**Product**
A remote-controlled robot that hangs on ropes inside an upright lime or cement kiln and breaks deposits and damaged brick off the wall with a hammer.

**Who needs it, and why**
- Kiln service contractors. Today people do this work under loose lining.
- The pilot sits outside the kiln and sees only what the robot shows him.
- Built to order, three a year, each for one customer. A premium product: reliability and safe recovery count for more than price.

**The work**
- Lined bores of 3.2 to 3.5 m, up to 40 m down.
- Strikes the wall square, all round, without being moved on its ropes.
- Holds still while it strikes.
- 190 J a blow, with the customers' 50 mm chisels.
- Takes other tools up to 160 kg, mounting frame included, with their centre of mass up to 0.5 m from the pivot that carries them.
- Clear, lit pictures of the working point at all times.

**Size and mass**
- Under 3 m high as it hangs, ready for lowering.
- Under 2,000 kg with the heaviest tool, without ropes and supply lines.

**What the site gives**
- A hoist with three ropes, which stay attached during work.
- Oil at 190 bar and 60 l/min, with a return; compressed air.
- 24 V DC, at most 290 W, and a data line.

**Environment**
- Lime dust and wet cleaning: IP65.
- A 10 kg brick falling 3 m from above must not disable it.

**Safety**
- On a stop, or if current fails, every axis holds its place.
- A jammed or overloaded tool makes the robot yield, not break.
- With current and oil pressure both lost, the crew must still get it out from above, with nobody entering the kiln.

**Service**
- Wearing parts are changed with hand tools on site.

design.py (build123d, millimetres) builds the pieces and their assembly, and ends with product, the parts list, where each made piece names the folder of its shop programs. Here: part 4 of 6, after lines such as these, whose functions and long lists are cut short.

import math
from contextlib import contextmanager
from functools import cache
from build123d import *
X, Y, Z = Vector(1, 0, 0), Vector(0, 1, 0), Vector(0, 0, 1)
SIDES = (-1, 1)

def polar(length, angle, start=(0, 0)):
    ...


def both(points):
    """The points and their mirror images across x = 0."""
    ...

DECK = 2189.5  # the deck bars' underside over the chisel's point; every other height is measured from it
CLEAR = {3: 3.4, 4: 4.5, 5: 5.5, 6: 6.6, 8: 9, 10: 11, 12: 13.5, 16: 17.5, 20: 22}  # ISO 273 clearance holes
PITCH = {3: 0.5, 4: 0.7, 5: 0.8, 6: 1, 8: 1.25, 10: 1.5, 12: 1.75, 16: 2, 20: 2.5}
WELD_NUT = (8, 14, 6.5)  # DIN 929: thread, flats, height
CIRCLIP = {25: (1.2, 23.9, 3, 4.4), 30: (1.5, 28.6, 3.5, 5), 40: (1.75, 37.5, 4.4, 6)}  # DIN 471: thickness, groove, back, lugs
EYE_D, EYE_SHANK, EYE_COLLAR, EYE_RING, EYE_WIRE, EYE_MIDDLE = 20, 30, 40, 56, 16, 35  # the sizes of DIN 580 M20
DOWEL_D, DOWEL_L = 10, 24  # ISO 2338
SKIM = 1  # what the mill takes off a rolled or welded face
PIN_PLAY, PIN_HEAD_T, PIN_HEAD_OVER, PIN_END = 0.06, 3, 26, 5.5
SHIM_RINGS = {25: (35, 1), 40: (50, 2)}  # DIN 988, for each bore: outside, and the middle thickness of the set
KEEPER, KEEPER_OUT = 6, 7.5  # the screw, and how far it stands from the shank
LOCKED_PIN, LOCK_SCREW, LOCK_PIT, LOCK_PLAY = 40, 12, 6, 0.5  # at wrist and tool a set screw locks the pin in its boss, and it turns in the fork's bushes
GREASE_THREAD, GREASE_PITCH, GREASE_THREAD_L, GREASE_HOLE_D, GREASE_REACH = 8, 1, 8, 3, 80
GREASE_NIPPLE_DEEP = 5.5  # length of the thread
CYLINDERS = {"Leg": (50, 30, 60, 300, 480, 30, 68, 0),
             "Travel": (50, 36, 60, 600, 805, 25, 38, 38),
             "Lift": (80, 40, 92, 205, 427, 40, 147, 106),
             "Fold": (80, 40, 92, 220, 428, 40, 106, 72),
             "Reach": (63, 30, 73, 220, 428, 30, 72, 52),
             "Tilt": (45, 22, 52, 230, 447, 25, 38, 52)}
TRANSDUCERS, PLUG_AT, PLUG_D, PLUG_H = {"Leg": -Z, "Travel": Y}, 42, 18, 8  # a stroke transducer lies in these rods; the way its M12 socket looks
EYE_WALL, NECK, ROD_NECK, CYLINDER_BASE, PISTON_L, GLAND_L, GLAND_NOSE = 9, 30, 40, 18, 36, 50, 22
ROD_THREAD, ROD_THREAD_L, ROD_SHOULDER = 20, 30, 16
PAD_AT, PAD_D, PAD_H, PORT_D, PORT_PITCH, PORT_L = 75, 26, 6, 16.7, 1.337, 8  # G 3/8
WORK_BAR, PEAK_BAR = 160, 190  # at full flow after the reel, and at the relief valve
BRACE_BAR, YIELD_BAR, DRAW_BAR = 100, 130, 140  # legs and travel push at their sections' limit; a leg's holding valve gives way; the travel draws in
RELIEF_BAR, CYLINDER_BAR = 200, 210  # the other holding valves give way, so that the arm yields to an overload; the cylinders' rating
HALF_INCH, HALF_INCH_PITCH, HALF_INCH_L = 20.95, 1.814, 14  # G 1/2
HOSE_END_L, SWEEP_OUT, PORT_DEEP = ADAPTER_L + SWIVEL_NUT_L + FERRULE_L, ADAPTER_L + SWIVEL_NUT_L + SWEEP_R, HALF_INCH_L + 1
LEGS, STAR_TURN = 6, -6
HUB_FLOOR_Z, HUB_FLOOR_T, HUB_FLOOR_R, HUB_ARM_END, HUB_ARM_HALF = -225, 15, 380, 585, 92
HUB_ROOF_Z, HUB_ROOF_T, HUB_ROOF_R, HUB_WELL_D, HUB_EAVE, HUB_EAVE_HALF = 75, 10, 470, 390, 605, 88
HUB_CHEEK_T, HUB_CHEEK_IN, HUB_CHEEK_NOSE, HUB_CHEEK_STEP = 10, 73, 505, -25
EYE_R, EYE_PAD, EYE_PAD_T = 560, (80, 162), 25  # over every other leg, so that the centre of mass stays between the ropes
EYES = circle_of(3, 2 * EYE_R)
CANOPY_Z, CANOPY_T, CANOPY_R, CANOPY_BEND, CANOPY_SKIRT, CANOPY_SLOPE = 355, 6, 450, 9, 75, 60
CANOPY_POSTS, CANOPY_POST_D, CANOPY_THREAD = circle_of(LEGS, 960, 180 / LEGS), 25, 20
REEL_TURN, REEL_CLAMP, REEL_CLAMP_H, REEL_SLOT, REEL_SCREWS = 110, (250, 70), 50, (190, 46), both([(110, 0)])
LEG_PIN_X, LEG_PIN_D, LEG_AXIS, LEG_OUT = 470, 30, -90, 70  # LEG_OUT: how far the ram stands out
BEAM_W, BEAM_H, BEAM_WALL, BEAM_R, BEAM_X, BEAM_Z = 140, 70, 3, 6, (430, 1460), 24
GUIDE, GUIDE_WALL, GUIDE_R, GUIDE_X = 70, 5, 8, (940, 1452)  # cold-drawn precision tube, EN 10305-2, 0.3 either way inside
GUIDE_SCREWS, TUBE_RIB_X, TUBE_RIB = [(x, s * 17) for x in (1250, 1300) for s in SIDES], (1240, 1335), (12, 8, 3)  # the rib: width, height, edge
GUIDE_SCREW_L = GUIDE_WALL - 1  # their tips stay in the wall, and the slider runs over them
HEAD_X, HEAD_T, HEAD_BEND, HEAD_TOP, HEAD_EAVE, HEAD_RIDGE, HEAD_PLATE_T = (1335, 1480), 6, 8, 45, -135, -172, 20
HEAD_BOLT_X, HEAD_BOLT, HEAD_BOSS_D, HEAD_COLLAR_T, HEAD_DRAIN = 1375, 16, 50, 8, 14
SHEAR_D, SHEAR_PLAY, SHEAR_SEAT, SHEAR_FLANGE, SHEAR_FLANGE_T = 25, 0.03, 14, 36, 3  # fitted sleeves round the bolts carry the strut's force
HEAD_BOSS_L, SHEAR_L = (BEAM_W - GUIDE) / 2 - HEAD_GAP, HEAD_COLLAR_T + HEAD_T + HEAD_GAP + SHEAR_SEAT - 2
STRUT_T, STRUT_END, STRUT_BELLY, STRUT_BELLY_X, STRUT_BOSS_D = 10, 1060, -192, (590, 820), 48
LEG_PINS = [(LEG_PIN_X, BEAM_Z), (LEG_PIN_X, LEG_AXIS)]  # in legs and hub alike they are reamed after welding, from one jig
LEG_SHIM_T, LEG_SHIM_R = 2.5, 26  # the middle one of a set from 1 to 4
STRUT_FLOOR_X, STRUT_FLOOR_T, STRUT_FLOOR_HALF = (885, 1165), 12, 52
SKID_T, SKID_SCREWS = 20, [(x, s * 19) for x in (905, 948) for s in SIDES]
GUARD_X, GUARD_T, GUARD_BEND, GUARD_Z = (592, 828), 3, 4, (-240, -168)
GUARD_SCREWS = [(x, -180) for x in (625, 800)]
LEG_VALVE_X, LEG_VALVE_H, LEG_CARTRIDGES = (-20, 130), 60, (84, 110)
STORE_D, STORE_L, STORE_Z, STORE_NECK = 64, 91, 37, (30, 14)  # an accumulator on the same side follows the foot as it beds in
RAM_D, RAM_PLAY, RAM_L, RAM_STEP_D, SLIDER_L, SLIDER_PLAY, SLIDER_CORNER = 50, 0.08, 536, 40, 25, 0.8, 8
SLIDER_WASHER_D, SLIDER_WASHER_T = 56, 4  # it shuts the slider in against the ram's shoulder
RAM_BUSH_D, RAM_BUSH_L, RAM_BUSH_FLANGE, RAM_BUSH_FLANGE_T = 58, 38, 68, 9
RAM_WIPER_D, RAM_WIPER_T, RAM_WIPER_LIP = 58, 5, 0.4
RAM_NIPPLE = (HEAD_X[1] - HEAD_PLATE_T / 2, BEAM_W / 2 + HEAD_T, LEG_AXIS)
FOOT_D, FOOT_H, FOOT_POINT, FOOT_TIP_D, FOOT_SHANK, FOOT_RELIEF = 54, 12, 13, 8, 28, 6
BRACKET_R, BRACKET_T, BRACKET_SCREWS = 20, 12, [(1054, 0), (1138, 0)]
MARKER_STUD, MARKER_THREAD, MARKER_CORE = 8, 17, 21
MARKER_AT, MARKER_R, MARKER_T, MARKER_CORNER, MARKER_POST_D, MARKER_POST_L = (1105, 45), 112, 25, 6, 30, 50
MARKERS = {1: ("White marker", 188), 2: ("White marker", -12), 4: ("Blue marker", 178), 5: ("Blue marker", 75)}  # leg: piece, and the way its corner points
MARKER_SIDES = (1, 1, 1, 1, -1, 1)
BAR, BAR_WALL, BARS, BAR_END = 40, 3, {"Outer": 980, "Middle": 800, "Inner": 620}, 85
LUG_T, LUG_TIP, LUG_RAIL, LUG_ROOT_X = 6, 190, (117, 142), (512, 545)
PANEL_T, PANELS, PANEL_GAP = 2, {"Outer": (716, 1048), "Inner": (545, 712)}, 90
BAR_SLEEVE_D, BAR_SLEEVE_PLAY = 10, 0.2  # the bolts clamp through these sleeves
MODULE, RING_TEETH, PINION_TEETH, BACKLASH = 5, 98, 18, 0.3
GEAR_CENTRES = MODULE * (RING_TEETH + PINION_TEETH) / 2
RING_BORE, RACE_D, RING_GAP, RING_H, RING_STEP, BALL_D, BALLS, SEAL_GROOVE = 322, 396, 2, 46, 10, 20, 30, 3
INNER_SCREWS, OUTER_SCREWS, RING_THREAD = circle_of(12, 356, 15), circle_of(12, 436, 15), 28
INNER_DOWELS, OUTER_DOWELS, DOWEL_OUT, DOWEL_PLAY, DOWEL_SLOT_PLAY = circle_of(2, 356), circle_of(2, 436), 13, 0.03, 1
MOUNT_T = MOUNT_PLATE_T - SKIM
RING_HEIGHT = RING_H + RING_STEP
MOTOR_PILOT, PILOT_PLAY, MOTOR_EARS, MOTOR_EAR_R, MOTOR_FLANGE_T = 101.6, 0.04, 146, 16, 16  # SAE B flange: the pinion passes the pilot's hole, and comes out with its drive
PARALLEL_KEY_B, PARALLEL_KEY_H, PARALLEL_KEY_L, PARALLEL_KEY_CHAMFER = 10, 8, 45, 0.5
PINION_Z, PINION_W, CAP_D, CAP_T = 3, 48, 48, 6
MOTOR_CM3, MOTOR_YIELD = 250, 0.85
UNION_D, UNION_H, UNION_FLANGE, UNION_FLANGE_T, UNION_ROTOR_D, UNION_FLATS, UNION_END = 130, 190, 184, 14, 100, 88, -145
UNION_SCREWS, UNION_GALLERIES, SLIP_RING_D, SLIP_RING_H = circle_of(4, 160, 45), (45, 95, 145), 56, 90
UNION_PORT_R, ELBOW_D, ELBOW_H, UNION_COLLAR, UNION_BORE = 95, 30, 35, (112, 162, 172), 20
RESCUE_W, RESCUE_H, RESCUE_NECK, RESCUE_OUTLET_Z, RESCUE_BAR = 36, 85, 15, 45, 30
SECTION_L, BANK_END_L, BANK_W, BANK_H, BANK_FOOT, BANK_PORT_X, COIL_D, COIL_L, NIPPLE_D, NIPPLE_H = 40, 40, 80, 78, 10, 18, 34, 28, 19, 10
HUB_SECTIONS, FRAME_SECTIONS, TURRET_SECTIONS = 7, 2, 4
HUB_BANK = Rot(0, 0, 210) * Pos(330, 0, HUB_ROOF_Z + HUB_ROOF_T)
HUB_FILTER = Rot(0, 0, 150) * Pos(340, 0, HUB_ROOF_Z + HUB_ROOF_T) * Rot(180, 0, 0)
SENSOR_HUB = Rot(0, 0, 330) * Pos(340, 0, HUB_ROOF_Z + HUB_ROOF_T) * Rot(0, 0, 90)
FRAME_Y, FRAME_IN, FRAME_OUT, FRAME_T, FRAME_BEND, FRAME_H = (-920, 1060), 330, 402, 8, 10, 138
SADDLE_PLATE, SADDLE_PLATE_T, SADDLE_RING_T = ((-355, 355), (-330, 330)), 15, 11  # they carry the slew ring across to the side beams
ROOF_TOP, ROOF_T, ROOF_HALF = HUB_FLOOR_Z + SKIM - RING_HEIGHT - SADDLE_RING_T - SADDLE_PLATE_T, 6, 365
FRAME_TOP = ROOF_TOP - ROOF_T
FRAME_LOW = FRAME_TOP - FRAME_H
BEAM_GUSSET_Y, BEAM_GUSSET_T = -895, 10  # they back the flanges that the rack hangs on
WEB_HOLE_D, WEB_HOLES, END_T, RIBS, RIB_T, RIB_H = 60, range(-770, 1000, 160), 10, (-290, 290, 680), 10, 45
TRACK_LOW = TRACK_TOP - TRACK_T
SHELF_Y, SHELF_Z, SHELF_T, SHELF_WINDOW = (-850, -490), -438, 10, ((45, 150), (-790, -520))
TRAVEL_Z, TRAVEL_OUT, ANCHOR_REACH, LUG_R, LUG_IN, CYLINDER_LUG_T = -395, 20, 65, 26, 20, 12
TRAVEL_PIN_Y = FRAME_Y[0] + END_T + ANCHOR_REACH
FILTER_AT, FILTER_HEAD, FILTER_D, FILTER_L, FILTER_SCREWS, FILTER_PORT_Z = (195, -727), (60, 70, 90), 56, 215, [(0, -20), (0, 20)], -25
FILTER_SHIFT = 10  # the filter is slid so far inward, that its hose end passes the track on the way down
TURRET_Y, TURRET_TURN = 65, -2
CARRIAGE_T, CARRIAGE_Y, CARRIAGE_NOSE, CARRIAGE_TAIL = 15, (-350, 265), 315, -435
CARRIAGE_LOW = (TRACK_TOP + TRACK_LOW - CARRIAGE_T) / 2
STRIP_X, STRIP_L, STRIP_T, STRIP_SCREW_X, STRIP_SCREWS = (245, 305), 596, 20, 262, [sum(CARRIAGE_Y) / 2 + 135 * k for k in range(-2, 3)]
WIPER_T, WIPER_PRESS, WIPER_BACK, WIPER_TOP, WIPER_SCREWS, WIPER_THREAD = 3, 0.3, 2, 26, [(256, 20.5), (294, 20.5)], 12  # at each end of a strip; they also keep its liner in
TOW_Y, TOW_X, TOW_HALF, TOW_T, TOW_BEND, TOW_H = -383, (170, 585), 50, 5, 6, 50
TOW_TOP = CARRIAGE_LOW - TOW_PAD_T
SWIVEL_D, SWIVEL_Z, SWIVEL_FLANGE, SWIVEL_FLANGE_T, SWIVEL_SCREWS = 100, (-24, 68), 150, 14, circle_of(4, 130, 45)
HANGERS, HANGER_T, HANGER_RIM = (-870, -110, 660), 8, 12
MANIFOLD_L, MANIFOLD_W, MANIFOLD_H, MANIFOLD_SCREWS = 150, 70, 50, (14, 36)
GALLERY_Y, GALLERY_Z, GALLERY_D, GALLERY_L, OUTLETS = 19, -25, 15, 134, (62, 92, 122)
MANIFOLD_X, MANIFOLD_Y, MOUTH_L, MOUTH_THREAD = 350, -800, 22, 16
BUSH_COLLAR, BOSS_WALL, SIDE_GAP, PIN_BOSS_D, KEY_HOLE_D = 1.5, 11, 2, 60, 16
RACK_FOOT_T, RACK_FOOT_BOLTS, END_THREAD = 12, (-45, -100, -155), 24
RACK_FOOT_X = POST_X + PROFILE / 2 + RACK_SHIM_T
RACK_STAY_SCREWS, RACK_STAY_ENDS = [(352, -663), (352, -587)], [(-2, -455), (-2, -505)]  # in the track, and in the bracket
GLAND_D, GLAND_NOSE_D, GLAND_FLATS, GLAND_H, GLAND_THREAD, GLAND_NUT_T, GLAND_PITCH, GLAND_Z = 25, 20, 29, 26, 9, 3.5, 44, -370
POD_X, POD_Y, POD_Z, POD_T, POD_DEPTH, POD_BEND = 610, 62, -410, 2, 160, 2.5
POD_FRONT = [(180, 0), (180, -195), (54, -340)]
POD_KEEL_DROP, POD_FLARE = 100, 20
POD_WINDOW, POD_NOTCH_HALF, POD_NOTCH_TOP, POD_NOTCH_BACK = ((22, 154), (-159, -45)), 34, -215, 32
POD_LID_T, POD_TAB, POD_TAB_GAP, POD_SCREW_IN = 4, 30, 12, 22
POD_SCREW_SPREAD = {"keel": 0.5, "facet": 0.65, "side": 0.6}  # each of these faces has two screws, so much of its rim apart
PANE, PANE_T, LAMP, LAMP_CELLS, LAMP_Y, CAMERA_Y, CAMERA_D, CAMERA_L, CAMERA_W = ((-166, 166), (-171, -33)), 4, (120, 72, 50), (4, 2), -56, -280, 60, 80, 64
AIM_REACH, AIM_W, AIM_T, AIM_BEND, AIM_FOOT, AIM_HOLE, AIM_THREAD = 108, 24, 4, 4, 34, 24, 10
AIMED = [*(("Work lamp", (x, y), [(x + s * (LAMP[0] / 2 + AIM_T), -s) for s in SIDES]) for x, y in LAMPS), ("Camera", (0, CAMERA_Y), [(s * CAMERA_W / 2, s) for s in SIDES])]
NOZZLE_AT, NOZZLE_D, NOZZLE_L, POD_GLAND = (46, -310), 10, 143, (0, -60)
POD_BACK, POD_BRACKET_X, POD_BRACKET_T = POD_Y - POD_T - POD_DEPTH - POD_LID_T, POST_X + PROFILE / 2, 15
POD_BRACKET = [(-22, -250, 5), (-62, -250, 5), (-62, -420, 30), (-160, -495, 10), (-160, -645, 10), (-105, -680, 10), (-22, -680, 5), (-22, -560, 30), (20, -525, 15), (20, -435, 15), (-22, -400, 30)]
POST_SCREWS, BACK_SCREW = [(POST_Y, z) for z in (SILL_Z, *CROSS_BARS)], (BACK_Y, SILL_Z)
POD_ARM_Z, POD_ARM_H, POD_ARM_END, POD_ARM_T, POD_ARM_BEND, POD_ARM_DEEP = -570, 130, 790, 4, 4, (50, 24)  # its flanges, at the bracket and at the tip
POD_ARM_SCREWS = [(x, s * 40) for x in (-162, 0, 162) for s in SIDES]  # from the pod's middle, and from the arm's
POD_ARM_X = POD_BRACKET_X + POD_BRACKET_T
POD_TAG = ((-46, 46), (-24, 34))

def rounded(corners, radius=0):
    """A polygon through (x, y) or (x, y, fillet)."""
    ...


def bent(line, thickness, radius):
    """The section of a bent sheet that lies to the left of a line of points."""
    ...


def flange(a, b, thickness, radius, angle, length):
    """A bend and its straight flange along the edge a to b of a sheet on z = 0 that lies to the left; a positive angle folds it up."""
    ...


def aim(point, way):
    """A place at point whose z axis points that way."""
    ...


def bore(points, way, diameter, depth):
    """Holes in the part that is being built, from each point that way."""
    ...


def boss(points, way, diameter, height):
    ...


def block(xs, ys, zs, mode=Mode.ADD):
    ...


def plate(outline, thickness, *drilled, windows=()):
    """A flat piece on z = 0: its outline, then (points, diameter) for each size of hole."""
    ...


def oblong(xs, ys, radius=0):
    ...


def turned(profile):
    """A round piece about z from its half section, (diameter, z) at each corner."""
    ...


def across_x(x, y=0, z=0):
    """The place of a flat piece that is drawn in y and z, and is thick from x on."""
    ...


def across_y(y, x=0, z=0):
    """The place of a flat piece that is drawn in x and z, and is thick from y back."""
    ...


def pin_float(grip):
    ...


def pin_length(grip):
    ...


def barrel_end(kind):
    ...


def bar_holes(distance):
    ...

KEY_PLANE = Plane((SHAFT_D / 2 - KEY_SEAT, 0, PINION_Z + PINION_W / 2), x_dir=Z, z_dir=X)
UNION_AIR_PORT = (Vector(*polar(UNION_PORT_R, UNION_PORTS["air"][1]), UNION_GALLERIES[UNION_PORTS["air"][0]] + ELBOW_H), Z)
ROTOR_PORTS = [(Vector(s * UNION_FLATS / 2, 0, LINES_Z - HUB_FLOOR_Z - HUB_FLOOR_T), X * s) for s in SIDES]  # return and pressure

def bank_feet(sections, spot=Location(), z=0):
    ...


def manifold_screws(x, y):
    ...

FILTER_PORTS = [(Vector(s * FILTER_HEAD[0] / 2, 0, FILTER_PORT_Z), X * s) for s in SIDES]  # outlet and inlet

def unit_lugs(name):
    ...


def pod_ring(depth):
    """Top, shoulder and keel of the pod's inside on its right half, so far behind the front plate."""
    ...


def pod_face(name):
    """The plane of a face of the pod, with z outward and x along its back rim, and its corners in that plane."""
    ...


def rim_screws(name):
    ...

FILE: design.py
def make_pod_front():
    """Front and keel, folded from one blank."""
    keel, angle = pod_face("keel")[0], math.degrees(math.atan2(POD_DEPTH, POD_KEEL_DROP))
    back, (half, low) = POD_BEND * math.tan(math.radians(angle / 2)), POD_FRONT[2]
    slant = math.hypot(POD_DEPTH, POD_KEEL_DROP)
    with BuildPart() as front:
        add(plate(rounded(both([*POD_FRONT[:2], (half, low + back)])), POD_T, windows=[oblong([s * x for x in POD_WINDOW[0]][::s], POD_WINDOW[1], 3) for s in SIDES]))
        add(flange((-half, low + back), (half, low + back), POD_T, POD_BEND, angle, slant - back))
        block((-POD_NOTCH_HALF, POD_NOTCH_HALF), (low - 4, POD_NOTCH_TOP), (0, POD_T), Mode.SUBTRACT)
        with BuildSketch(keel):
            add(oblong((-POD_NOTCH_HALF, POD_NOTCH_HALF), (slant - POD_NOTCH_BACK, slant + 4)))
            with Locations(*rim_screws("keel")):
                Circle(CLEAR[4] / 2)
        extrude(amount=2 * POD_T, both=True, mode=Mode.SUBTRACT)
    return front.part


def make_pod_facet():
    return plate(rounded(pod_face("facet")[1]), POD_T, (rim_screws("facet"), CLEAR[4]))


def make_pod_side():
    return plate(rounded(pod_face("side")[1]), POD_T, (rim_screws("side"), CLEAR[4]))


def make_pod_top():
    return plate(rounded(pod_face("top")[1]), POD_T)


def mirrored(plane):
    """The same face on the left, as the place of a flat piece that is turned over."""
    flip = [Vector(-v.X, v.Y, v.Z) for v in (plane.origin + plane.z_dir * POD_T, plane.x_dir, plane.z_dir)]
    return Plane(flip[0], x_dir=flip[1], z_dir=-flip[2])


def pod_screws():
    """Place and way of each screw in the pod's rim, on the shell's inner face."""
    spots = [(plane.from_local_coords(p), plane.z_dir) for name in POD_SCREW_SPREAD for plane in [pod_face(name)[0]] for p in rim_screws(name)]
    return spots + [(Vector(-p.X, p.Y, p.Z), Vector(-n.X, n.Y, n.Z)) for p, n in spots[2:]]


POD_LID = Pos(0, 0, POD_T + POD_DEPTH + POD_LID_T) * Rot(0, 180, 0)


POD_NUTS = [(x, POD_ARM_Z + z - POD_Z) for x, z in POD_ARM_SCREWS]


def make_pod_lid():
    """The back plate, with five tabs that lie inside keel, facets and sides."""
    top, shoulder, keel = (Vector(p.X, p.Y) for p in pod_ring(POD_DEPTH + POD_LID_T))
    bend = POD_LID_T + 1
    angles = {name: 90 + math.degrees(math.asin(-pod_face(name)[0].z_dir.Z)) for name in POD_SCREW_SPREAD}
    back = {name: (bend + POD_LID_T) * math.tan(math.radians(angle / 2)) for name, angle in angles.items()}
    along = (shoulder - keel).normalized()
    start, top = keel + Z.cross(along) * back["facet"], top - X * back["side"]
    low, high = (start + along * t for t in ((keel.Y + back["keel"] - start.Y) / along.Y, (top.X - start.X) / along.X))
    with BuildPart() as lid:
        add(plate(rounded(both([tuple(p)[:2] for p in (low, high, top)])), POD_LID_T, (POD_NUTS, CLEAR[WELD_NUT[0]]),
                  ([(x + way * AIM_HOLE, y) for _, (_, y), stays in AIMED for x, way in stays], CLEAR[6]), ([POD_GLAND], GLAND_D + 0.3), ([(-NOZZLE_AT[0], NOZZLE_AT[1])], NOZZLE_D)))
        add(flange((POD_TAB_GAP - low.X, low.Y), (low.X - POD_TAB_GAP, low.Y), POD_LID_T, bend, angles["keel"], POD_TAB - 6))
        for name, a, b in (("facet", low + along * POD_TAB_GAP * 1.5, high - along * POD_TAB_GAP), ("side", high + Y * POD_TAB_GAP * 1.5, top - Y * POD_TAB_GAP)):
            for p, q in ((a, b), (Vector(-b.X, b.Y), Vector(-a.X, a.Y))):
                add(flange(p, q, POD_LID_T, bend, angles[name], POD_TAB - 6))
        for p, way in pod_screws():
            bore([(POD_LID.inverse() * Pos(p)).position], Vector(way.X, -way.Y, way.Z), 4, POD_LID_T)
    return lid.part


def make_pod_pane():
    return plate(oblong(*PANE, 5), PANE_T)


def make_pod_tag():
    return plate(oblong(*POD_TAG, 4), POD_T, (rim_screws("keel"), CLEAR[4]))


def make_aiming_stay():
    """Its foot lies on z = 0 and points to +x; its back is x = 0."""
    with BuildPart() as stay:
        with BuildSketch(Plane.XZ):
            add(bent([(0, AIM_REACH + AIM_W / 2), (0, 0), (AIM_FOOT, 0)], AIM_T, AIM_BEND))
        extrude(amount=AIM_W / 2, both=True)
        bore([(0, 0, AIM_REACH)], X, CLEAR[6], AIM_T)
        bore([(AIM_HOLE, 0, 0)], Z, CLEAR[6], AIM_T)
    return stay.part


def pivot_holes(width):
    for s in SIDES:
        bore([(s * width / 2, 0, 0)], X * -s, 6, AIM_THREAD)


def make_work_lamp():
    """It tilts about x, and shines along z."""
    (w, h, deep), face = LAMP, LAMP[2] / 2
    with BuildPart() as lamp:
        with BuildSketch(Plane.XY.offset(face)):
            RectangleRounded(w, h, 8)
        extrude(amount=-deep)
        with BuildSketch(Plane.XY.offset(face)):
            with GridLocations((w - 8) / LAMP_CELLS[0], (h - 8) / LAMP_CELLS[1], *LAMP_CELLS):
                Rectangle((w - 8) / LAMP_CELLS[0] - 5, (h - 8) / LAMP_CELLS[1] - 8)
        extrude(amount=-12, taper=30, mode=Mode.SUBTRACT)
        pivot_holes(w)
    return lamp.part


def make_camera():
    face = CAMERA_L / 2
    with BuildPart() as camera:
        add(turned([(0, -face), (CAMERA_D, -face), (CAMERA_D, face - 3), (CAMERA_D - 6, face), (36, face), (36, face - 6), (0, face - 3)]))
        boss([(-CAMERA_W / 2, 0, 0)], X, AIM_W, CAMERA_W)
        pivot_holes(CAMERA_W)
    return camera.part


def make_air_nozzle():
    """Its jet leaves sideways, across the camera's glass."""
    with BuildPart() as nozzle:
        add(turned([(4, -14), (NOZZLE_D, -14), (NOZZLE_D, 0), (15, 0), (15, 8), (8, 8), (8, NOZZLE_L), (0, NOZZLE_L), (0, NOZZLE_L - 2), (4, NOZZLE_L - 2)]))
        bore([(0, 0, NOZZLE_L - 5)], X, 2.5, NOZZLE_D)
    return nozzle.part


def make_pod_bracket():
    """Drawn in the rack's y and z."""
    return plate(rounded(POD_BRACKET), POD_BRACKET_T, ([*POST_SCREWS, BACK_SCREW], CLEAR[8]), (RACK_STAY_ENDS, 10))


def make_pod_arm():
    """Drawn for the right pod, about its middle height; its flanges taper to the tip."""
    half, (root, tip) = POD_ARM_H / 2, (POD_BACK - deep for deep in POD_ARM_DEEP)
    with BuildPart() as arm:
        with BuildSketch(Plane.YZ.offset(POD_ARM_X)):
            add(bent([(root, -half), (POD_BACK, -half), (POD_BACK, half), (root, half)], POD_ARM_T, POD_ARM_BEND))
        extrude(amount=POD_ARM_END - POD_ARM_X)
        with BuildSketch():
            add(rounded([(POD_ARM_X, root), (POD_ARM_END, root), (POD_ARM_END, tip)]))
        extrude(amount=half, both=True, mode=Mode.SUBTRACT)
        bore([(POD_X + x, POD_BACK, z) for x, z in POD_ARM_SCREWS], -Y, CLEAR[WELD_NUT[0]], POD_ARM_T)
    return arm.part


# -------------------- Putting it together
S355, S235, ALLOY, BRONZE = "structural steel S355", "mild steel S235", "alloy steel 42CrMo4", "phosphor bronze"
ALU_SHEET, ALU_BAR, STAINLESS = "aluminium 5052-H32", "aluminium 6063-T6", "stainless steel 304"
BLACK, YELLOW, BLUE = "#202224 paint", "#d9a412 paint", "#3b7cae paint"
FASTENERS = {"Socket screw": "ISO4762", "Button screw": "ISO7380", "Hex bolt": "ISO4017", "Set screw": "ISO4026", "Sunk screw": "ISO10642"}

PIECES, PLACES, BODIES, JOINS, ORDER = {}, {}, {"star": []}, [], []
JOINTS, LOOPS, COUPLES, DRIVES, CABLES = [], [], [], [], []
now = {"frame": Location(), "body": "star", "steps": ORDER}


def made(material, finish, *names, folder=None, **more):
    for name in names:
        PIECES[name] = {"folder": folder or name.lower().replace(" ", "_"), "material": material, "finish": finish, **more}


def bought(sold_as, name, finish, grams, material="steel", **more):
    PIECES[name] = {"bought": sold_as, "material": material, "finish": finish, "grams": grams, **more}


def tapped(d, points, way, depth, male=False, pitch=None):
    return [{"male": male, "d": d, "pitch": pitch or PITCH[d], "from": list(p), "to": list(Vector(*p) + way * depth)} for p in points]


def point(p):
    """A point of the frame that is being worked in, in the product's frame."""
    return [round(v, 3) for v in (now["frame"] * Pos(*p)).position]


def heading(way):
    return [round(v, 6) for v in (now["frame"] * Pos(Vector(*way).normalized())).position - now["frame"].position]


@contextmanager
def on(body, frame=None):
    """What follows belongs to that body, and is placed in that frame."""
    before = dict(now)
    now.update(body=body, frame=now["frame"] if frame is None else frame)
    yield
    now.update(body=before["body"], frame=before["frame"])


@contextmanager
def aside(name, way=None, travel=0):
    """What follows is built on a bench, and then comes in from that way."""
    steps, now["steps"] = now["steps"], []
    yield
    steps.append({"group": name, "steps": now["steps"]})
    now["steps"] = steps
    step(["@" + name], way, travel)


def copy(piece, spot, body=None):
    PLACES.setdefault(piece, []).append(now["frame"] * spot)
    BODIES.setdefault(body or now["body"], []).append(name := f"{piece}-{len(PLACES[piece])}")
    return name


def last(piece):
    return f"{piece}-{len(PLACES[piece])}"


def step(copies, way=None, travel=0):
    """way: where the copies come from, or a list of moves from their place outward."""
    if isinstance(way, list):
        now["steps"].append({"put": copies, "path": [[round(v * move.length, 2) for v in heading(move)] for move in way]})
    else:
        now["steps"].append({"put": copies, **({} if way is None else {"from": heading(way), "travel": travel})})
    return copies


def put(piece, spot, way=None, travel=100, **joins):
    """One copy, and the copies that it is joined to: weld=[...], press=[...]."""
    name, = step([copy(piece, spot)], way, travel)
    JOINS.extend([name, other, kind] for kind, others in joins.items() for other in others)
    return name


def screws(kind, d, length, points, way, path=None):
    """Screws whose heads bear on those points and look that way; path: where they come from further off."""
    name = f"{kind} M{d}x{length}"
    if kind in FASTENERS:
        PIECES[name] = {"bought": f"{FASTENERS[kind]} M{d}x{length}"}
    else:
        bought(f"button screw with flange, ISO 7380-2, M{d} x {length}, class 10.9", name, "blackened steel", round(d * d * (length + 2 * d) / 200, 1), threads=tapped(d, [(0, 0, 0)], -Z, length, male=True))
    return step([copy(name, aim(p, way)) for p in points], path or way, length + 2)


def nuts(d, points, way, travel, *further):
    PIECES[name := f"Lock nut M{d}"] = {"bought": f"ISO7040 M{d}"}
    return step([copy(name, aim(p, way)) for p in points], [way * travel, *further] if further else way, travel)


def bolts(kind, d, length, points, way, grip, *further):
    screws(kind, d, length, points, way)
    nuts(d, [Vector(*p) - way * grip for p in points], -way, length - grip + 2, *further)


def grease_nipple(spot, way):
    bought("grease nipple M8x1, DIN 71412 A, straight", "Grease nipple", "zinc steel", 4.4, threads=tapped(GREASE_THREAD, [(0, 0, 0)], -Z, GREASE_NIPPLE_DEEP, True, GREASE_PITCH))
    put("Grease nipple", spot, way, 8)


def pin(d, grip, middle, way, heart, *further, kind="Pin"):
    """A pin through a fork that is grip wide; its head lies that way, and its screw toward the heart."""
    (thickness, groove), toward = CIRCLIP[d][:2], (Vector(*heart) - Vector(*middle)).normalized()
    seat = Location(Plane(Vector(*middle) + way * grip / 2, x_dir=toward, z_dir=way))
    made(ALLOY, "bright steel", name := f"{kind} {d}x{grip}")
    bought(f"shaft circlip DIN 471 {d} x {thickness}, groove {groove} x {thickness + 0.1:.3g}", clip := f"Circlip {d}", "blackened spring steel", round(d * d / 280, 1), "spring steel", flexible=True)
    path = [way * (pin_length(grip) + 3), *further]
    name = put(name, seat, path)
    if kind == "Locked pin":
        screws("Set screw", LOCK_SCREW, (PIN_BOSS_D - d) // 2 + LOCK_PIT, [Vector(*middle) + toward * PIN_BOSS_D / 2], toward)
    else:
        screws("Button screw", KEEPER, 10, [(seat * Pos(d / 2 + KEEPER_OUT, 0, PIN_HEAD_T)).position], way, path)
    if kind != "Pin":
        grease_nipple(seat * Pos(0, 0, PIN_HEAD_T), way)
    put(clip, aim(Vector(*middle) - way * (grip / 2 + pin_float(grip) + 0.05), -way), -way, 10, snap=[name])
    if kind == "Locked pin":
        grease_nipple(aim(Vector(*middle) - way * (pin_length(grip) - grip / 2), -way), -way)
    return name


def shim_ring(name, d, spot, way, travel):
    outside, thickness = SHIM_RINGS[d]
    bought(f"shim ring {d} x {outside} x {thickness}, steel, DIN 988", name, "bright steel", round(7.85e-3 * math.pi / 4 * (outside**2 - d**2) * thickness, 1))
    put(name, spot, way, travel)


def dowels(points, z, way, seat):
    """Pressed into a face at z that looks that way."""
    PIECES["Dowel"] = {"bought": f"ISO2338 {DOWEL_D}x{DOWEL_L}"}
    for x, y in points:
        put("Dowel", aim(Vector(x, y, z) - way * (DOWEL_L - DOWEL_OUT), way), way, DOWEL_L, press=[seat])


def joint(name, kind, base, moves, at, axis, span=None, **more):
    JOINTS.append({"name": name, "type": kind, "on": base, "moves": moves, "at": point(at), "axis": heading(axis), **({"range": list(span)} if span else {}), **more})


def drive(name, by, rated, peak, speed, brake=True):
    DRIVES.append({"joint": name, "by": by, "rated": round(rated), "peak": round(peak), "speed": speed, "brake": brake})


def cylinder(kind, spot, out, bodies):
    """A cylinder whose rod stands out so far; bodies: of barrel and rod."""
    inside, rod, tube, stroke, closed_length, pin_d, _, eye = CYLINDERS[kind]
    name = f"hydraulic cylinder {inside}/{rod} x {stroke}, {kind.lower()}, {'greased eyes' if eye else 'eye and threaded rod'} for {pin_d} mm pins, {CYLINDER_BAR} bar"
    name += ", with CANopen stroke transducer" * (kind in TRANSDUCERS)
    steel, mouth = 7.85e-3 * math.pi / 4, [(barrel_end(kind), 0, 0)]
    bought(name, f"{kind} barrel", BLACK, round(steel * ((tube**2 - inside**2) * barrel_end(kind) + 40 * tube**2), -1),
           threads=tapped(PORT_D, [(PAD_AT, 0, tube / 2 + PAD_H)], -Z, PORT_L + 1, pitch=PORT_PITCH) + tapped(inside, mouth, -X, GLAND_L - GLAND_NOSE + 3, pitch=1.5))
    bought(name, f"{kind} gland", "zinc steel", round(steel * (inside**2 - rod**2) * (GLAND_L + 10), -1), threads=tapped(inside, mouth, -X, GLAND_L - GLAND_NOSE, True, 1.5))
    bought(name, f"{kind} rod seal", "black rubber", rod / 5, "rubber NBR")
    bought(name, f"{kind} piston seal", "black rubber", inside / 8, "rubber NBR")
    bought(name, f"{kind} rod", "chrome", round(steel * (rod**2 * closed_length + inside**2 * PISTON_L), -1), "steel, hard chromed",
           **({} if eye else {"threads": tapped(ROD_THREAD, [(closed_length, 0, 0)], X, ROD_THREAD_L, male=True)}))
    fixed = [copy(f"{kind} {part}", spot, bodies[0]) for part in ("barrel", "gland", "rod seal")]
    moving = [copy(f"{kind} {part}", spot * Pos(out, 0, 0), bodies[1]) for part in ("rod", "piston seal")]
    step(fixed + moving)
    return [fixed[0], moving[0]]


def valve_on(kind, spot, piece="Holding valve", grams=1100, bar=RELIEF_BAR, also="", **more):
    bought(f"double counterbalance valve on a G 3/8 banjo bolt, 40 l/min, both sides set to relieve at {bar} bar{also} ({piece.lower()})", piece, "zinc steel", grams, threads=tapped(PORT_D, [(0, 0, 0)], -Z, PORT_L, True, PORT_PITCH) + more.get("threads", []))
    seat = spot * Pos(PAD_AT, 0, CYLINDERS[kind][2] / 2 + PAD_H)
    return put(piece, seat, (spot * Pos(Z)).position - spot.position, PORT_L + 2)


def force(kind, bar, pull=False):
    inside, rod = CYLINDERS[kind][:2]
    return bar / 10 * math.pi / 4 * (inside**2 - pull * rod**2)


STAR = Pos(0, 0, DECK) * Rot(0, 0, STAR_TURN)
LEG_FRAMES = [STAR * Rot(0, 0, k * 360 / LEGS) for k in range(LEGS)]


def weld_hub():
    made(S355, BLACK, "Hub floor", "Hub roof", "Hub cheek", "Eye pad", "Canopy post")
    floor = put("Hub floor", Pos(0, 0, HUB_FLOOR_Z))
    cheeks = [put("Hub cheek", Rot(0, 0, k * 360 / LEGS) * across_y(y), Z, 20, weld=[floor]) for k in range(LEGS) for y in (-HUB_CHEEK_IN, HUB_CHEEK_IN + HUB_CHEEK_T)]
    JOINS.extend([cheeks[k - 1], cheeks[k], "weld"] for k in range(0, len(cheeks), 2))
    roof = put("Hub roof", Pos(0, 0, HUB_ROOF_Z), Z, 20, weld=cheeks)
    bought(f"high-tensile eye bolt M{EYE_D} x {EYE_SHANK}, grade 8, 2300 kg in any direction", "Lifting eye", "zinc steel", 445, ALLOY, threads=tapped(EYE_D, [(0, 0, 0)], -Z, EYE_SHANK, male=True))
    for k in range(len(EYES)):
        spot = Rot(0, 0, k * 360 / len(EYES)) * Pos(EYE_R, 0, HUB_ROOF_Z + HUB_ROOF_T)
        put("Eye pad", spot, Z, 20, weld=[roof])
        put("Lifting eye", spot * Pos(0, 0, EYE_PAD_T), Z, EYE_SHANK + 2)
    for x, y in CANOPY_POSTS:
        put("Canopy post", Pos(x, y, HUB_ROOF_Z + HUB_ROOF_T), Z, 20, weld=[roof])
    dowels(INNER_DOWELS, HUB_FLOOR_Z + SKIM, -Z, floor)


def fit_canopy():
    made(ALU_SHEET, "aluminium", "Canopy")
    bought("line clamp, polyamide, for three hoses of 24 mm and a cable of 16 mm", "Reel clamp", "black plastic", 950, "PA6")
    top = CANOPY_Z + CANOPY_T
    with aside("canopy", Z, 200):
        put("Canopy", Pos(0, 0, CANOPY_Z))
        put("Reel clamp", Pos(0, 0, top) * Rot(0, 0, REEL_TURN), Z, 20)
        bolts("Hex bolt", 8, 70, [(*polar(x, REEL_TURN), top + REEL_CLAMP_H) for x, _ in REEL_SCREWS], Z, REEL_CLAMP_H + CANOPY_T)
    screws("Flange screw", 10, 20, [(x, y, top) for x, y in CANOPY_POSTS], Z)


def leg_valve_spot(x, z):
    """A point of the valve that hangs under a leg's cylinder, in the leg's frame."""
    return (LEG_PIN_X + PAD_AT + x, 0, LEG_AXIS - CYLINDERS["Leg"][2] / 2 - PAD_H - z)

def fit_leg(k):
    made(S355, YELLOW, "Leg beam", "Beam sleeve", "Outer lug", "Inner lug", "Head plate", "Head collar", "Marker bracket")
    made(S235, YELLOW, "Head shell", "Leg guard")
    made(S355, BLACK, "Guide tube", "Strut cheek", "Strut boss", "Head boss", "Strut floor", "Skid")
    made(S235, BLACK, "Tube rib")
    made(ALLOY, "chrome", "Ram", threads=tapped(ROD_THREAD, [(0, 0, 0)], Z, ROD_THREAD_L + 4) + tapped(ROD_THREAD, [(0, 0, RAM_L)], -Z, ROD_THREAD_L + 4))
    made(ALLOY, "#b8a23c paint", "Foot", threads=tapped(ROD_THREAD, [(0, 0, -FOOT_SHANK)], Z, FOOT_SHANK - FOOT_RELIEF, male=True))
    made(BRONZE, "bronze", "Ram bush")
    made(ALLOY, "bright steel", "Shear sleeve")
    made(STAINLESS, "stainless steel", "Leg shim")
    bought(f"rod wiper {RAM_D} x {RAM_WIPER_D} x {RAM_WIPER_T}, metal-cased, press-in", "Ram wiper", "black rubber", 9, "rubber NBR")
    bought("diaphragm accumulator 0.075 l, 250 bar, filled to 60 bar, throttled G 1/2 stud", "Accumulator", BLACK, 700, threads=tapped(HALF_INCH, [(0, 0, 0)], -Z, HALF_INCH_L, True, HALF_INCH_PITCH))
    made(S235, "zinc steel", "Slider washer")
    made("acetal (POM)", "white plastic", "Ram slider")
    made("acetal (POM)", "#e6e6ee plastic", "White marker", folder="marker")
    made("acetal (POM)", "#4660d8 plastic", "Blue marker", folder="marker")
    made("aluminium 6061-T6", "aluminium", "Marker post")
    name, low = f"leg {k + 1}", LEG_AXIS - GUIDE / 2
    barrel = Pos(LEG_PIN_X, 0, LEG_AXIS) * Rot(180, 0, 0)
    ram = across_x(LEG_PIN_X + CYLINDERS["Leg"][4] + LEG_OUT + SLIDER_WASHER_T, 0, LEG_AXIS)
    with aside(name, X, 200):
        beam = put("Leg beam", Pos(0, 0, BEAM_Z))
        put("Beam sleeve", across_y(BEAM_W / 2, LEG_PIN_X, BEAM_Z), Y, BEAM_W + 5, weld=[beam])
        for s in SIDES:
            for lug in ("Outer lug", "Inner lug"):
                put(lug, Pos(0, 0, -LUG_T) if s > 0 else Rot(180, 0, 0), Y * s, 20, weld=[beam])
        nose = put("Head plate", across_x(BEAM_X[1]), X, 20, weld=[beam])
        shell = put("Head shell", Pos(), -Z, 260, weld=[beam, nose])
        for s in SIDES:
            put("Head collar", aim((HEAD_BOLT_X, s * (BEAM_W / 2 + HEAD_T), LEG_AXIS), Y * s), Y * s, 20, weld=[shell])
        with aside(f"strut {k + 1}", -X, 150):
            tube = put("Guide tube", Pos(0, 0, LEG_AXIS))
            put("Tube rib", Pos(0, 0, low - TUBE_RIB[1] / 2), -Z, 20, weld=[tube])
            cheeks = []
            for s in SIDES:
                cheeks.append(put("Strut cheek", across_y(s * GUIDE / 2 + STRUT_T * (s > 0)), Y * s, 20, weld=[tube]))
                put("Strut boss", aim((LEG_PIN_X, s * (GUIDE / 2 + STRUT_T), LEG_AXIS), Y * s), Y * s, 20, weld=cheeks[-1:])
                put("Head boss", aim((HEAD_BOLT_X, s * GUIDE / 2, LEG_AXIS), Y * s), Y * s, 20, weld=[tube])
            put("Strut floor", Pos(0, 0, low - STRUT_FLOOR_T), -Z, 60, weld=[tube, *cheeks])
        JOINS.extend([cheek, beam, "weld"] for cheek in cheeks)
        bush = put("Ram bush", across_x(HEAD_X[1], 0, LEG_AXIS), X, RAM_BUSH_L + 5, press=[nose])
        put("Ram wiper", across_x(HEAD_X[1] + RAM_BUSH_FLANGE_T - RAM_WIPER_T, 0, LEG_AXIS), X, 10, press=[bush])
        grease_nipple(aim(RAM_NIPPLE, Y), Y)
        for s in SIDES:
            collar = Vector(HEAD_BOLT_X, s * (BEAM_W / 2 + HEAD_T + HEAD_COLLAR_T), LEG_AXIS)
            shim_ring("Shim ring", SHEAR_D, aim((HEAD_BOLT_X, s * (GUIDE / 2 + HEAD_BOSS_L), LEG_AXIS), Y * s), -X, 70)
            put("Shear sleeve", aim(collar, Y * s), Y * s, SHEAR_L + 5)
            screws("Hex bolt", HEAD_BOLT, 50, [collar + Y * (s * SHEAR_FLANGE_T)], Y * s)
        screws("Button screw", 5, GUIDE_SCREW_L, [(x, y, low) for x, y in GUIDE_SCREWS], -Z)
        with aside(f"jack {k + 1}", -X, 1150):
            by = cylinder("Leg", barrel, LEG_OUT, ("star", name))
            with on(name):
                put("Slider washer", ram * Pos(0, 0, -SLIDER_WASHER_T), X, ROD_THREAD_L + 5)
            with aside(f"ram {k + 1}", X, ROD_THREAD_L + 5), on(name):
                shaft = put("Ram", ram)
                put("Ram slider", ram, -X, SLIDER_L + 5, press=[shaft])
        with on(name):
            put("Foot", ram * Pos(0, 0, RAM_L), X, FOOT_SHANK + 5)
        valve_on("Leg", barrel, "Leg valve", 2900, YIELD_BAR, ", with a pressure sensor and a G 1/2 port on the cylinder's side",
                 threads=tapped(HALF_INCH, [(LEG_VALVE_X[1], 0, STORE_Z)], -X, HALF_INCH_L + 3, pitch=HALF_INCH_PITCH))
        put("Accumulator", aim(leg_valve_spot(LEG_VALVE_X[1], STORE_Z), X), X, HALF_INCH_L + 2)
        put("Leg guard", Pos(), -Z, 110)
        for s in SIDES:
            screws("Button screw", 6, 10, [(x, s * (GUIDE / 2 + STRUT_T + GUARD_T), z) for x, z in GUARD_SCREWS], Y * s)
        low -= STRUT_FLOOR_T
        put("Skid", Pos(0, 0, low - SKID_T), -Z, 20)
        screws("Button screw", 8, 30, [(x, y, low - SKID_T) for x, y in SKID_SCREWS], -Z)
        put("Marker bracket", Pos(0, 0, low - BRACKET_T) if MARKER_SIDES[k] > 0 else Pos(0, 0, low) * Rot(180, 0, 0), -Z, 20)
        low -= BRACKET_T
        screws("Button screw", 8, 20, [(x, y, low) for x, y in BRACKET_SCREWS], -Z)
        for s in SIDES:
            put("Leg shim", across_y(s * BEAM_W / 2 + LEG_SHIM_T * (s > 0)), Y * s, 10)
    for x, z in LEG_PINS:
        pin(LEG_PIN_D, 2 * (HUB_CHEEK_IN + HUB_CHEEK_T), (x, 0, z), Y, (x, 0, HUB_CHEEK_STEP))
    joint(name, "slide", "star", name, tuple(ram.position), X, (-LEG_OUT, CYLINDERS["Leg"][3] - LEG_OUT))
    drive(name, by, force("Leg", BRACE_BAR), force("Leg", YIELD_BAR), 40)


def lay_deck():
    bought(f"spacer tube {BAR_SLEEVE_D} x {CLEAR[6]} x {BAR - BAR_WALL}, aluminium", "Bar sleeve", "aluminium", 4.4, "aluminium")
    made(ALU_BAR, "aluminium", *(f"{kind} deck bar" for kind in BARS))
    made(ALU_SHEET, "#b3a48c paint", *(f"{kind} deck panel" for kind in PANELS))
    for frame in LEG_FRAMES:
        with on("star", frame * Rot(0, 0, 180 / LEGS)):
            step([copy(f"{kind} deck bar", Pos(distance, 0, BAR / 2)) for kind, distance in BARS.items()], Z, 100)
            step([copy("Bar sleeve", Pos(x, y, BAR_WALL)) for distance in BARS.values() for x, y in bar_holes(distance)], Z, BAR)
            step([copy(f"{kind} deck panel", Pos(0, 0, BAR)) for kind in PANELS], Z, 100)
            bolts("Flange screw", 6, 60, [(x, y, -LUG_T) for distance in BARS.values() for x, y in bar_holes(distance)], -Z, LUG_T + BAR + PANEL_T)


def fit_markers():
    top = LEG_AXIS - GUIDE / 2 - STRUT_FLOOR_T - BRACKET_T
    low = top - MARKER_POST_L - MARKER_T
    for k, (piece, turn) in MARKERS.items():
        with on("star", LEG_FRAMES[k]):
            x, y = MARKER_AT[0], MARKER_AT[1] * MARKER_SIDES[k]
            screws("Set screw", MARKER_STUD, 25, [(x, y, top + BRACKET_T - 1 - 25)], -Z)
            put("Marker post", Pos(x, y, top - MARKER_POST_L), -Z, 25)
            screws("Set screw", MARKER_STUD, 30, [(x, y, low + MARKER_T - MARKER_THREAD + 1)], -Z)
            put(piece, Pos(x, y, low) * Rot(0, 0, turn), -Z, 20)


def way_of(spot, way):
    return (spot * Pos(way)).position - spot.position


def slew_ring(turn, inner, outer, way):
    """A ring in the slew frame, its geared half turned so far; inner and outer are the bodies."""
    name = f"four-point ball slewing ring {RACE_D} mm, outside teeth m{MODULE} z{RING_TEETH}, hardened, with lip seals, and a dowel hole and a dowel slot in each half"
    bought(name, "Inner ring", "blackened steel", 13200, ALLOY, threads=tapped(12, [(x, y, 0) for x, y in INNER_SCREWS], Z, RING_THREAD))
    bought(name, "Geared ring", "blackened steel", 21200, ALLOY, threads=tapped(12, [(x, y, RING_HEIGHT) for x, y in OUTER_SCREWS], -Z, RING_THREAD))
    bought(name, "Ball cage", "bright steel", 1000, "bearing steel")
    bought(name, "Ring seal", "black rubber", 60, "rubber NBR")
    return step([copy("Geared ring", Rot(0, 0, turn), outer), *(copy(part, Pos(), inner) for part in ("Inner ring", "Ball cage", "Ring seal"))], way, 40)[0]


def slew_drive(name, angle, turn, carrier, ring, travel):
    """Motor and pinion at that angle in the slew frame; the ring's teeth are turned so far. They go in and come out as one."""
    motor = f"orbital oil motor {MOTOR_CM3} cm3 with spring-applied brake 600 N m, cross-port relief and multi-turn absolute CAN encoder, SAE B flange, 32 mm keyed shaft"
    bought(motor, "Slew brake", "#3a3c3a paint", 7000)
    bought(motor, "Slew motor", "#3a3c3a paint", 6100)
    bought(motor, "Slew encoder", "black plastic", 180, "PBT-GF30")
    bought(motor, "Slew shaft", "bright steel", 2900, threads=tapped(8, [(0, 0, PINION_Z + PINION_W - 0.5)], -Z, 22))
    bought(f"parallel key DIN6885 A {PARALLEL_KEY_B} x {PARALLEL_KEY_H} x {PARALLEL_KEY_L}, steel 42CrMo4", "Parallel key", "bright steel", 27, ALLOY)
    made("case-hardening steel 16MnCr5", "blackened steel", "Pinion")
    made(S235, "zinc steel", "Pinion cap")
    seat, spinner = Rot(0, 0, angle) * Pos(GEAR_CENTRES, 0, 0), f"{name} pinion"
    shaft = seat * Rot(0, 0, 180 + ((angle - turn) * RING_TEETH + 180) / PINION_TEETH)
    with aside(f"{name} motor", -Z, travel):
        parts = step([*(copy(part, seat) for part in ("Slew motor", "Slew brake", "Slew encoder")), copy("Slew shaft", shaft, spinner)])
        with on(spinner):
            put("Parallel key", shaft * Location(KEY_PLANE), way_of(shaft, X), 10, press=parts[-1:])
            pinion = put("Pinion", shaft * Pos(0, 0, PINION_Z), Z, PINION_W + 5)
            put("Pinion cap", shaft * Pos(0, 0, PINION_Z + PINION_W), Z, 10)
            screws("Sunk screw", 8, 25, [(seat * Pos(0, 0, PINION_Z + PINION_W + CAP_T)).position], Z)
    screws("Socket screw", 12, 30, [(seat * Pos(s * MOTOR_EARS / 2, 0, -MOUNT_T - MOTOR_FLANGE_T)).position for s in SIDES], -Z)
    joint(spinner, "hinge", carrier, spinner, tuple(seat.position), Z)
    COUPLES.append({"follows": spinner, "drive": name, "ratio": RING_TEETH / PINION_TEETH, "between": [pinion, ring]})
    torque = MOTOR_CM3 / (20 * math.pi) * MOTOR_YIELD * RING_TEETH / PINION_TEETH
    drive(name, [parts[0], parts[-1]], torque * WORK_BAR, torque * PEAK_BAR, 30)


def port_threads(ports):
    return [thread for mouth, way in ports for thread in tapped(HALF_INCH, [mouth], -way, PORT_DEEP, pitch=HALF_INCH_PITCH)]


def hose_ends(spot, ports, *further, piece="Hose end", shape="straight"):
    bought(f"crimped hose end, {shape}, DN12 or DN16, with G 1/2 swivel nut and adapter, 250 bar", piece, "zinc steel", 230, threads=tapped(HALF_INCH, [(0, 0, 0)], -Z, HALF_INCH_L, True, HALF_INCH_PITCH))
    for mouth, way in ports:
        put(piece, spot * Location(Plane(mouth, x_dir=Z, z_dir=way)), [way_of(spot, way) * (HALF_INCH_L + 2), *further])


def valve_bank(sections, spot, limits, off=0, **more):
    """It stands so far off the face that its screws go into."""
    bought(f"proportional valve bank, {sections} sections{limits}; spools open to tank in their middle, 24 V 0.7 A coils, CAN drivers, a pressure sensor a section, 60 l/min, 250 bar, IP67",
           name := f"Valve bank {sections}", "#4a4d4c paint", 3000 + 1900 * sections, "cast iron", **more)
    put(name, spot, way_of(spot, Z), 30)
    screws("Socket screw", 8, 90 + off, bank_feet(sections, spot, BANK_H), way_of(spot, Z))


def pressure_filter(spot, swept=()):
    """swept: the ports that get a swept hose end first."""
    bought("pressure filter 10 um, G 1/2, 60 l/min, 250 bar, with clogging indicator", "Pressure filter", "zinc steel", 5200, threads=port_threads(FILTER_PORTS))
    with aside(f"{now['body']} filter", [way_of(spot, -X) * FILTER_SHIFT] * bool(swept) + [way_of(spot, -Z) * 100]):
        put("Pressure filter", spot)
        hose_ends(spot, swept, piece="Swept hose end", shape="90 degrees")
    screws("Socket screw", 8, 100, [(spot * Pos(x, y, -FILTER_HEAD[2])).position for x, y in FILTER_SCREWS], way_of(spot, -Z))


def fit_hub_valves():
    bought("CANopen input module, 16 M12 sockets with short-proof sensor supply, 24 V 0.5 A, IP67", "Sensor hub", "#d9701a plastic", 650, "PBT-GF30")
    valve_bank(HUB_SECTIONS, HUB_BANK, f", {LEGS} of them with a pressure limiter at {BRACE_BAR} bar and, on port B, a shuttle valve from an emergency port in the end plate")
    pressure_filter(HUB_FILTER)
    put("Sensor hub", SENSOR_HUB, Z, 30)
    screws("Socket screw", 4, 12, [(SENSOR_HUB * Pos(x, y, 4)).position for x, y in unit_lugs("Sensor hub")], Z)


HUB_SLEW = STAR * Pos(0, 0, HUB_FLOOR_Z + SKIM) * Rot(180, 0, 0)
RESCUE_VALVE = Pos(UNION_AIR_PORT[0] + Z * (HUB_FLOOR_Z + HUB_FLOOR_T)) * Rot(0, 0, REEL_TURN)


def fit_union():
    name = "rotary union, 2 oil ways 250 bar (G 3/4 in the housing, G 1/2 in the rotor) and 1 air way, with slip ring: 2 ways 25 A, 4 ways 10 A, 8 signal ways and Ethernet"
    bought(name, "Union housing", "zinc steel", 9800, threads=tapped(UNION_BORE, [(0, 0, UNION_H)], -Z, 17, pitch=1.5) + port_threads([UNION_AIR_PORT]))
    bought(name, "Union rotor", "bright steel", 15500, threads=port_threads(ROTOR_PORTS))
    bought(name, "Slip ring", "aluminium", 600, "aluminium", threads=tapped(UNION_BORE, [(0, 0, UNION_H)], -Z, 14, True, 1.5))
    top = HUB_FLOOR_Z + HUB_FLOOR_T
    step([copy("Union housing", Pos(0, 0, top)), copy("Slip ring", Pos(0, 0, top)), copy("Union rotor", Pos(0, 0, top) * Rot(0, 0, -STAR_TURN), "frame")], Z, 480)
    screws("Socket screw", 8, 25, [(x, y, top + UNION_FLANGE_T) for x, y in UNION_SCREWS], Z)
    bought(f"pressure-operated 3/2 seat valve in a line body with G 1/2 stud, spring return, switches at {RESCUE_BAR} bar, 20 l/min, 250 bar", "Rescue valve", "zinc steel", 750,
           threads=tapped(HALF_INCH, [(0, 0, 0)], -Z, HALF_INCH_L, True, HALF_INCH_PITCH))
    put("Rescue valve", RESCUE_VALVE, Z, HALF_INCH_L + 2)


FRAME = Pos(0, 0, DECK)
ROTOR, FRAME_FILTER = Pos(0, 0, HUB_FLOOR_Z + HUB_FLOOR_T), Pos(*FILTER_AT, SHELF_Z)
FRAME_MANIFOLD, TOW_MANIFOLD = Pos(MANIFOLD_X, MANIFOLD_Y, TRACK_LOW), Pos(MANIFOLD_X, TOW_Y, TOW_TOP - TOW_T)
MANIFOLD_PORTS = [(Vector(SKIM, s * GALLERY_Y, GALLERY_Z), -X) for s in SIDES]  # return and pressure


def under(z, thickness, s):
    """The place of a flat piece under a face at z: as drawn on the right, turned over on the left."""
    return Pos(0, 0, z - thickness) if s > 0 else Pos(0, 0, z) * Rot(0, 180, 0)


def weld_frame():
    made(S235, BLACK, "Side beam", "Frame roof", "Frame end", "Frame rib", "Valve shelf", "Beam gusset")
    made(S355, BLACK, "Saddle plate", "Saddle ring", "Anchor plate", "Rack foot", "Left seat", "Right seat")
    made(S235, BLUE, "Rail hanger")
    roof = put("Frame roof", Pos(0, 0, FRAME_TOP))
    saddle = put("Saddle plate", Pos(0, 0, ROOF_TOP), Z, 20, weld=[roof])
    ring = put("Saddle ring", Pos(0, 0, ROOF_TOP + SADDLE_PLATE_T), Z, 20, weld=[saddle])
    beams = [put("Side beam", Pos(0, 0, FRAME_TOP - FRAME_H / 2) * Rot(0, 90 - 90 * s, 0), -Z, 20, weld=[roof]) for s in SIDES]
    for y in RIBS:
        put("Frame rib", across_y(y + RIB_T / 2), -Z, 170, weld=[roof, *beams])
    put("Frame end", across_y(FRAME_Y[1]), Y, 20, weld=[roof, *beams])
    end = put("Frame end", across_y(FRAME_Y[0] + END_T), -Y, 20, weld=[roof, *beams])
    anchors = [put("Anchor plate", across_x(x, TRAVEL_PIN_Y, TRAVEL_Z), -Z, 150, weld=[end, roof]) for x in (-LUG_IN - CYLINDER_LUG_T, LUG_IN)]
    put("Valve shelf", Pos(0, 0, SHELF_Z), -Z, 40, weld=beams + anchors)
    for s, beam, seat in zip(SIDES, beams, ("Left seat", "Right seat")):
        put("Beam gusset", Pos(0, 0, FRAME_TOP - FRAME_H / 2) * Rot(0, 90 - 90 * s, 0) * across_y(BEAM_GUSSET_Y), X * s, 80, weld=[beam])
        put("Rack foot", across_x(s * RACK_FOOT_X - RACK_FOOT_T * (s < 0)), -Z, 20, weld=[beam])
        put(seat, Pos(0, 0, FRAME_LOW), -Z, 20, weld=[beam])
    for y in HANGERS:
        put("Rail hanger", across_y(y + HANGER_T / 2), X, 100, weld=beams[1:])
    dowels(OUTER_DOWELS, ROOF_TOP + SADDLE_PLATE_T + SADDLE_RING_T, Z, ring)


def manifold(spot, *path):
    made(S355, "blackened steel", "Manifold")
    put("Manifold", spot, [*path, Z * -100])
    hose_ends(spot, MANIFOLD_PORTS)
    return [(spot * Pos(x, y, -MANIFOLD_H)).position for x, y in manifold_screws(0, 0)]


def strip_spot(side, level):
    """The frame of a slide strip, on the carriage's middle plane; level is 1 above it and -1 below."""
    return Pos(0, sum(CARRIAGE_Y) / 2, CARRIAGE_LOW + CARRIAGE_T / 2) * Rot(90 - 90 * level, 0, 90 - 90 * side)


def fit_liners():
    made("acetal (POM)", "black plastic", "Slide liner")
    made("rubber NBR", "black rubber", "Track wiper")
    made(S235, "zinc steel", "Wiper plate")
    for spot in (strip_spot(s, level) for s in SIDES for level in SIDES):
        put("Slide liner", spot, Y, STRIP_L + 20)
        for end in SIDES:
            way = way_of(spot, Y * end)
            for k, piece in enumerate(("Track wiper", "Wiper plate")):
                put(piece, spot * across_y(end * (STRIP_L / 2 + k * WIPER_T) + WIPER_T * (end > 0)), way, 10)
            screws("Button screw", 5, 16, [(spot * Pos(x, end * (STRIP_L / 2 + 2 * WIPER_T), z)).position for x, z in WIPER_SCREWS], way)


def fit_turret_union():
    name = "rotary union, 2 oil ways G 1/2 250 bar and 1 air way, with outlet block, seven stubs and slip ring: 4 ways 10 A and CAN"
    bought(name, "Turret union housing", "zinc steel", 4600, threads=tapped(UNION_BORE, [(0, 0, SWIVEL_Z[1])], -Z, 7, pitch=1.5) + tapped(8, [(x, y, 0) for x, y in SWIVEL_SCREWS], -Z, SWIVEL_FLANGE_T))
    bought(name, "Turret union rotor", "bright steel", 9200)
    bought(name, "Turret slip ring", "aluminium", 250, "aluminium", threads=tapped(UNION_BORE, [(0, 0, SWIVEL_Z[1])], -Z, 14, True, 1.5))
    spot = Pos(0, TURRET_Y, CARRIAGE_LOW)
    step([copy("Turret union housing", spot), copy("Turret slip ring", spot), copy("Turret union rotor", spot * Rot(0, 0, TURRET_TURN), "turret")], -Z, 140)
    screws("Socket screw", 8, 25, [(x, y + TURRET_Y, CARRIAGE_LOW + CARRIAGE_T) for x, y in SWIVEL_SCREWS], Z)
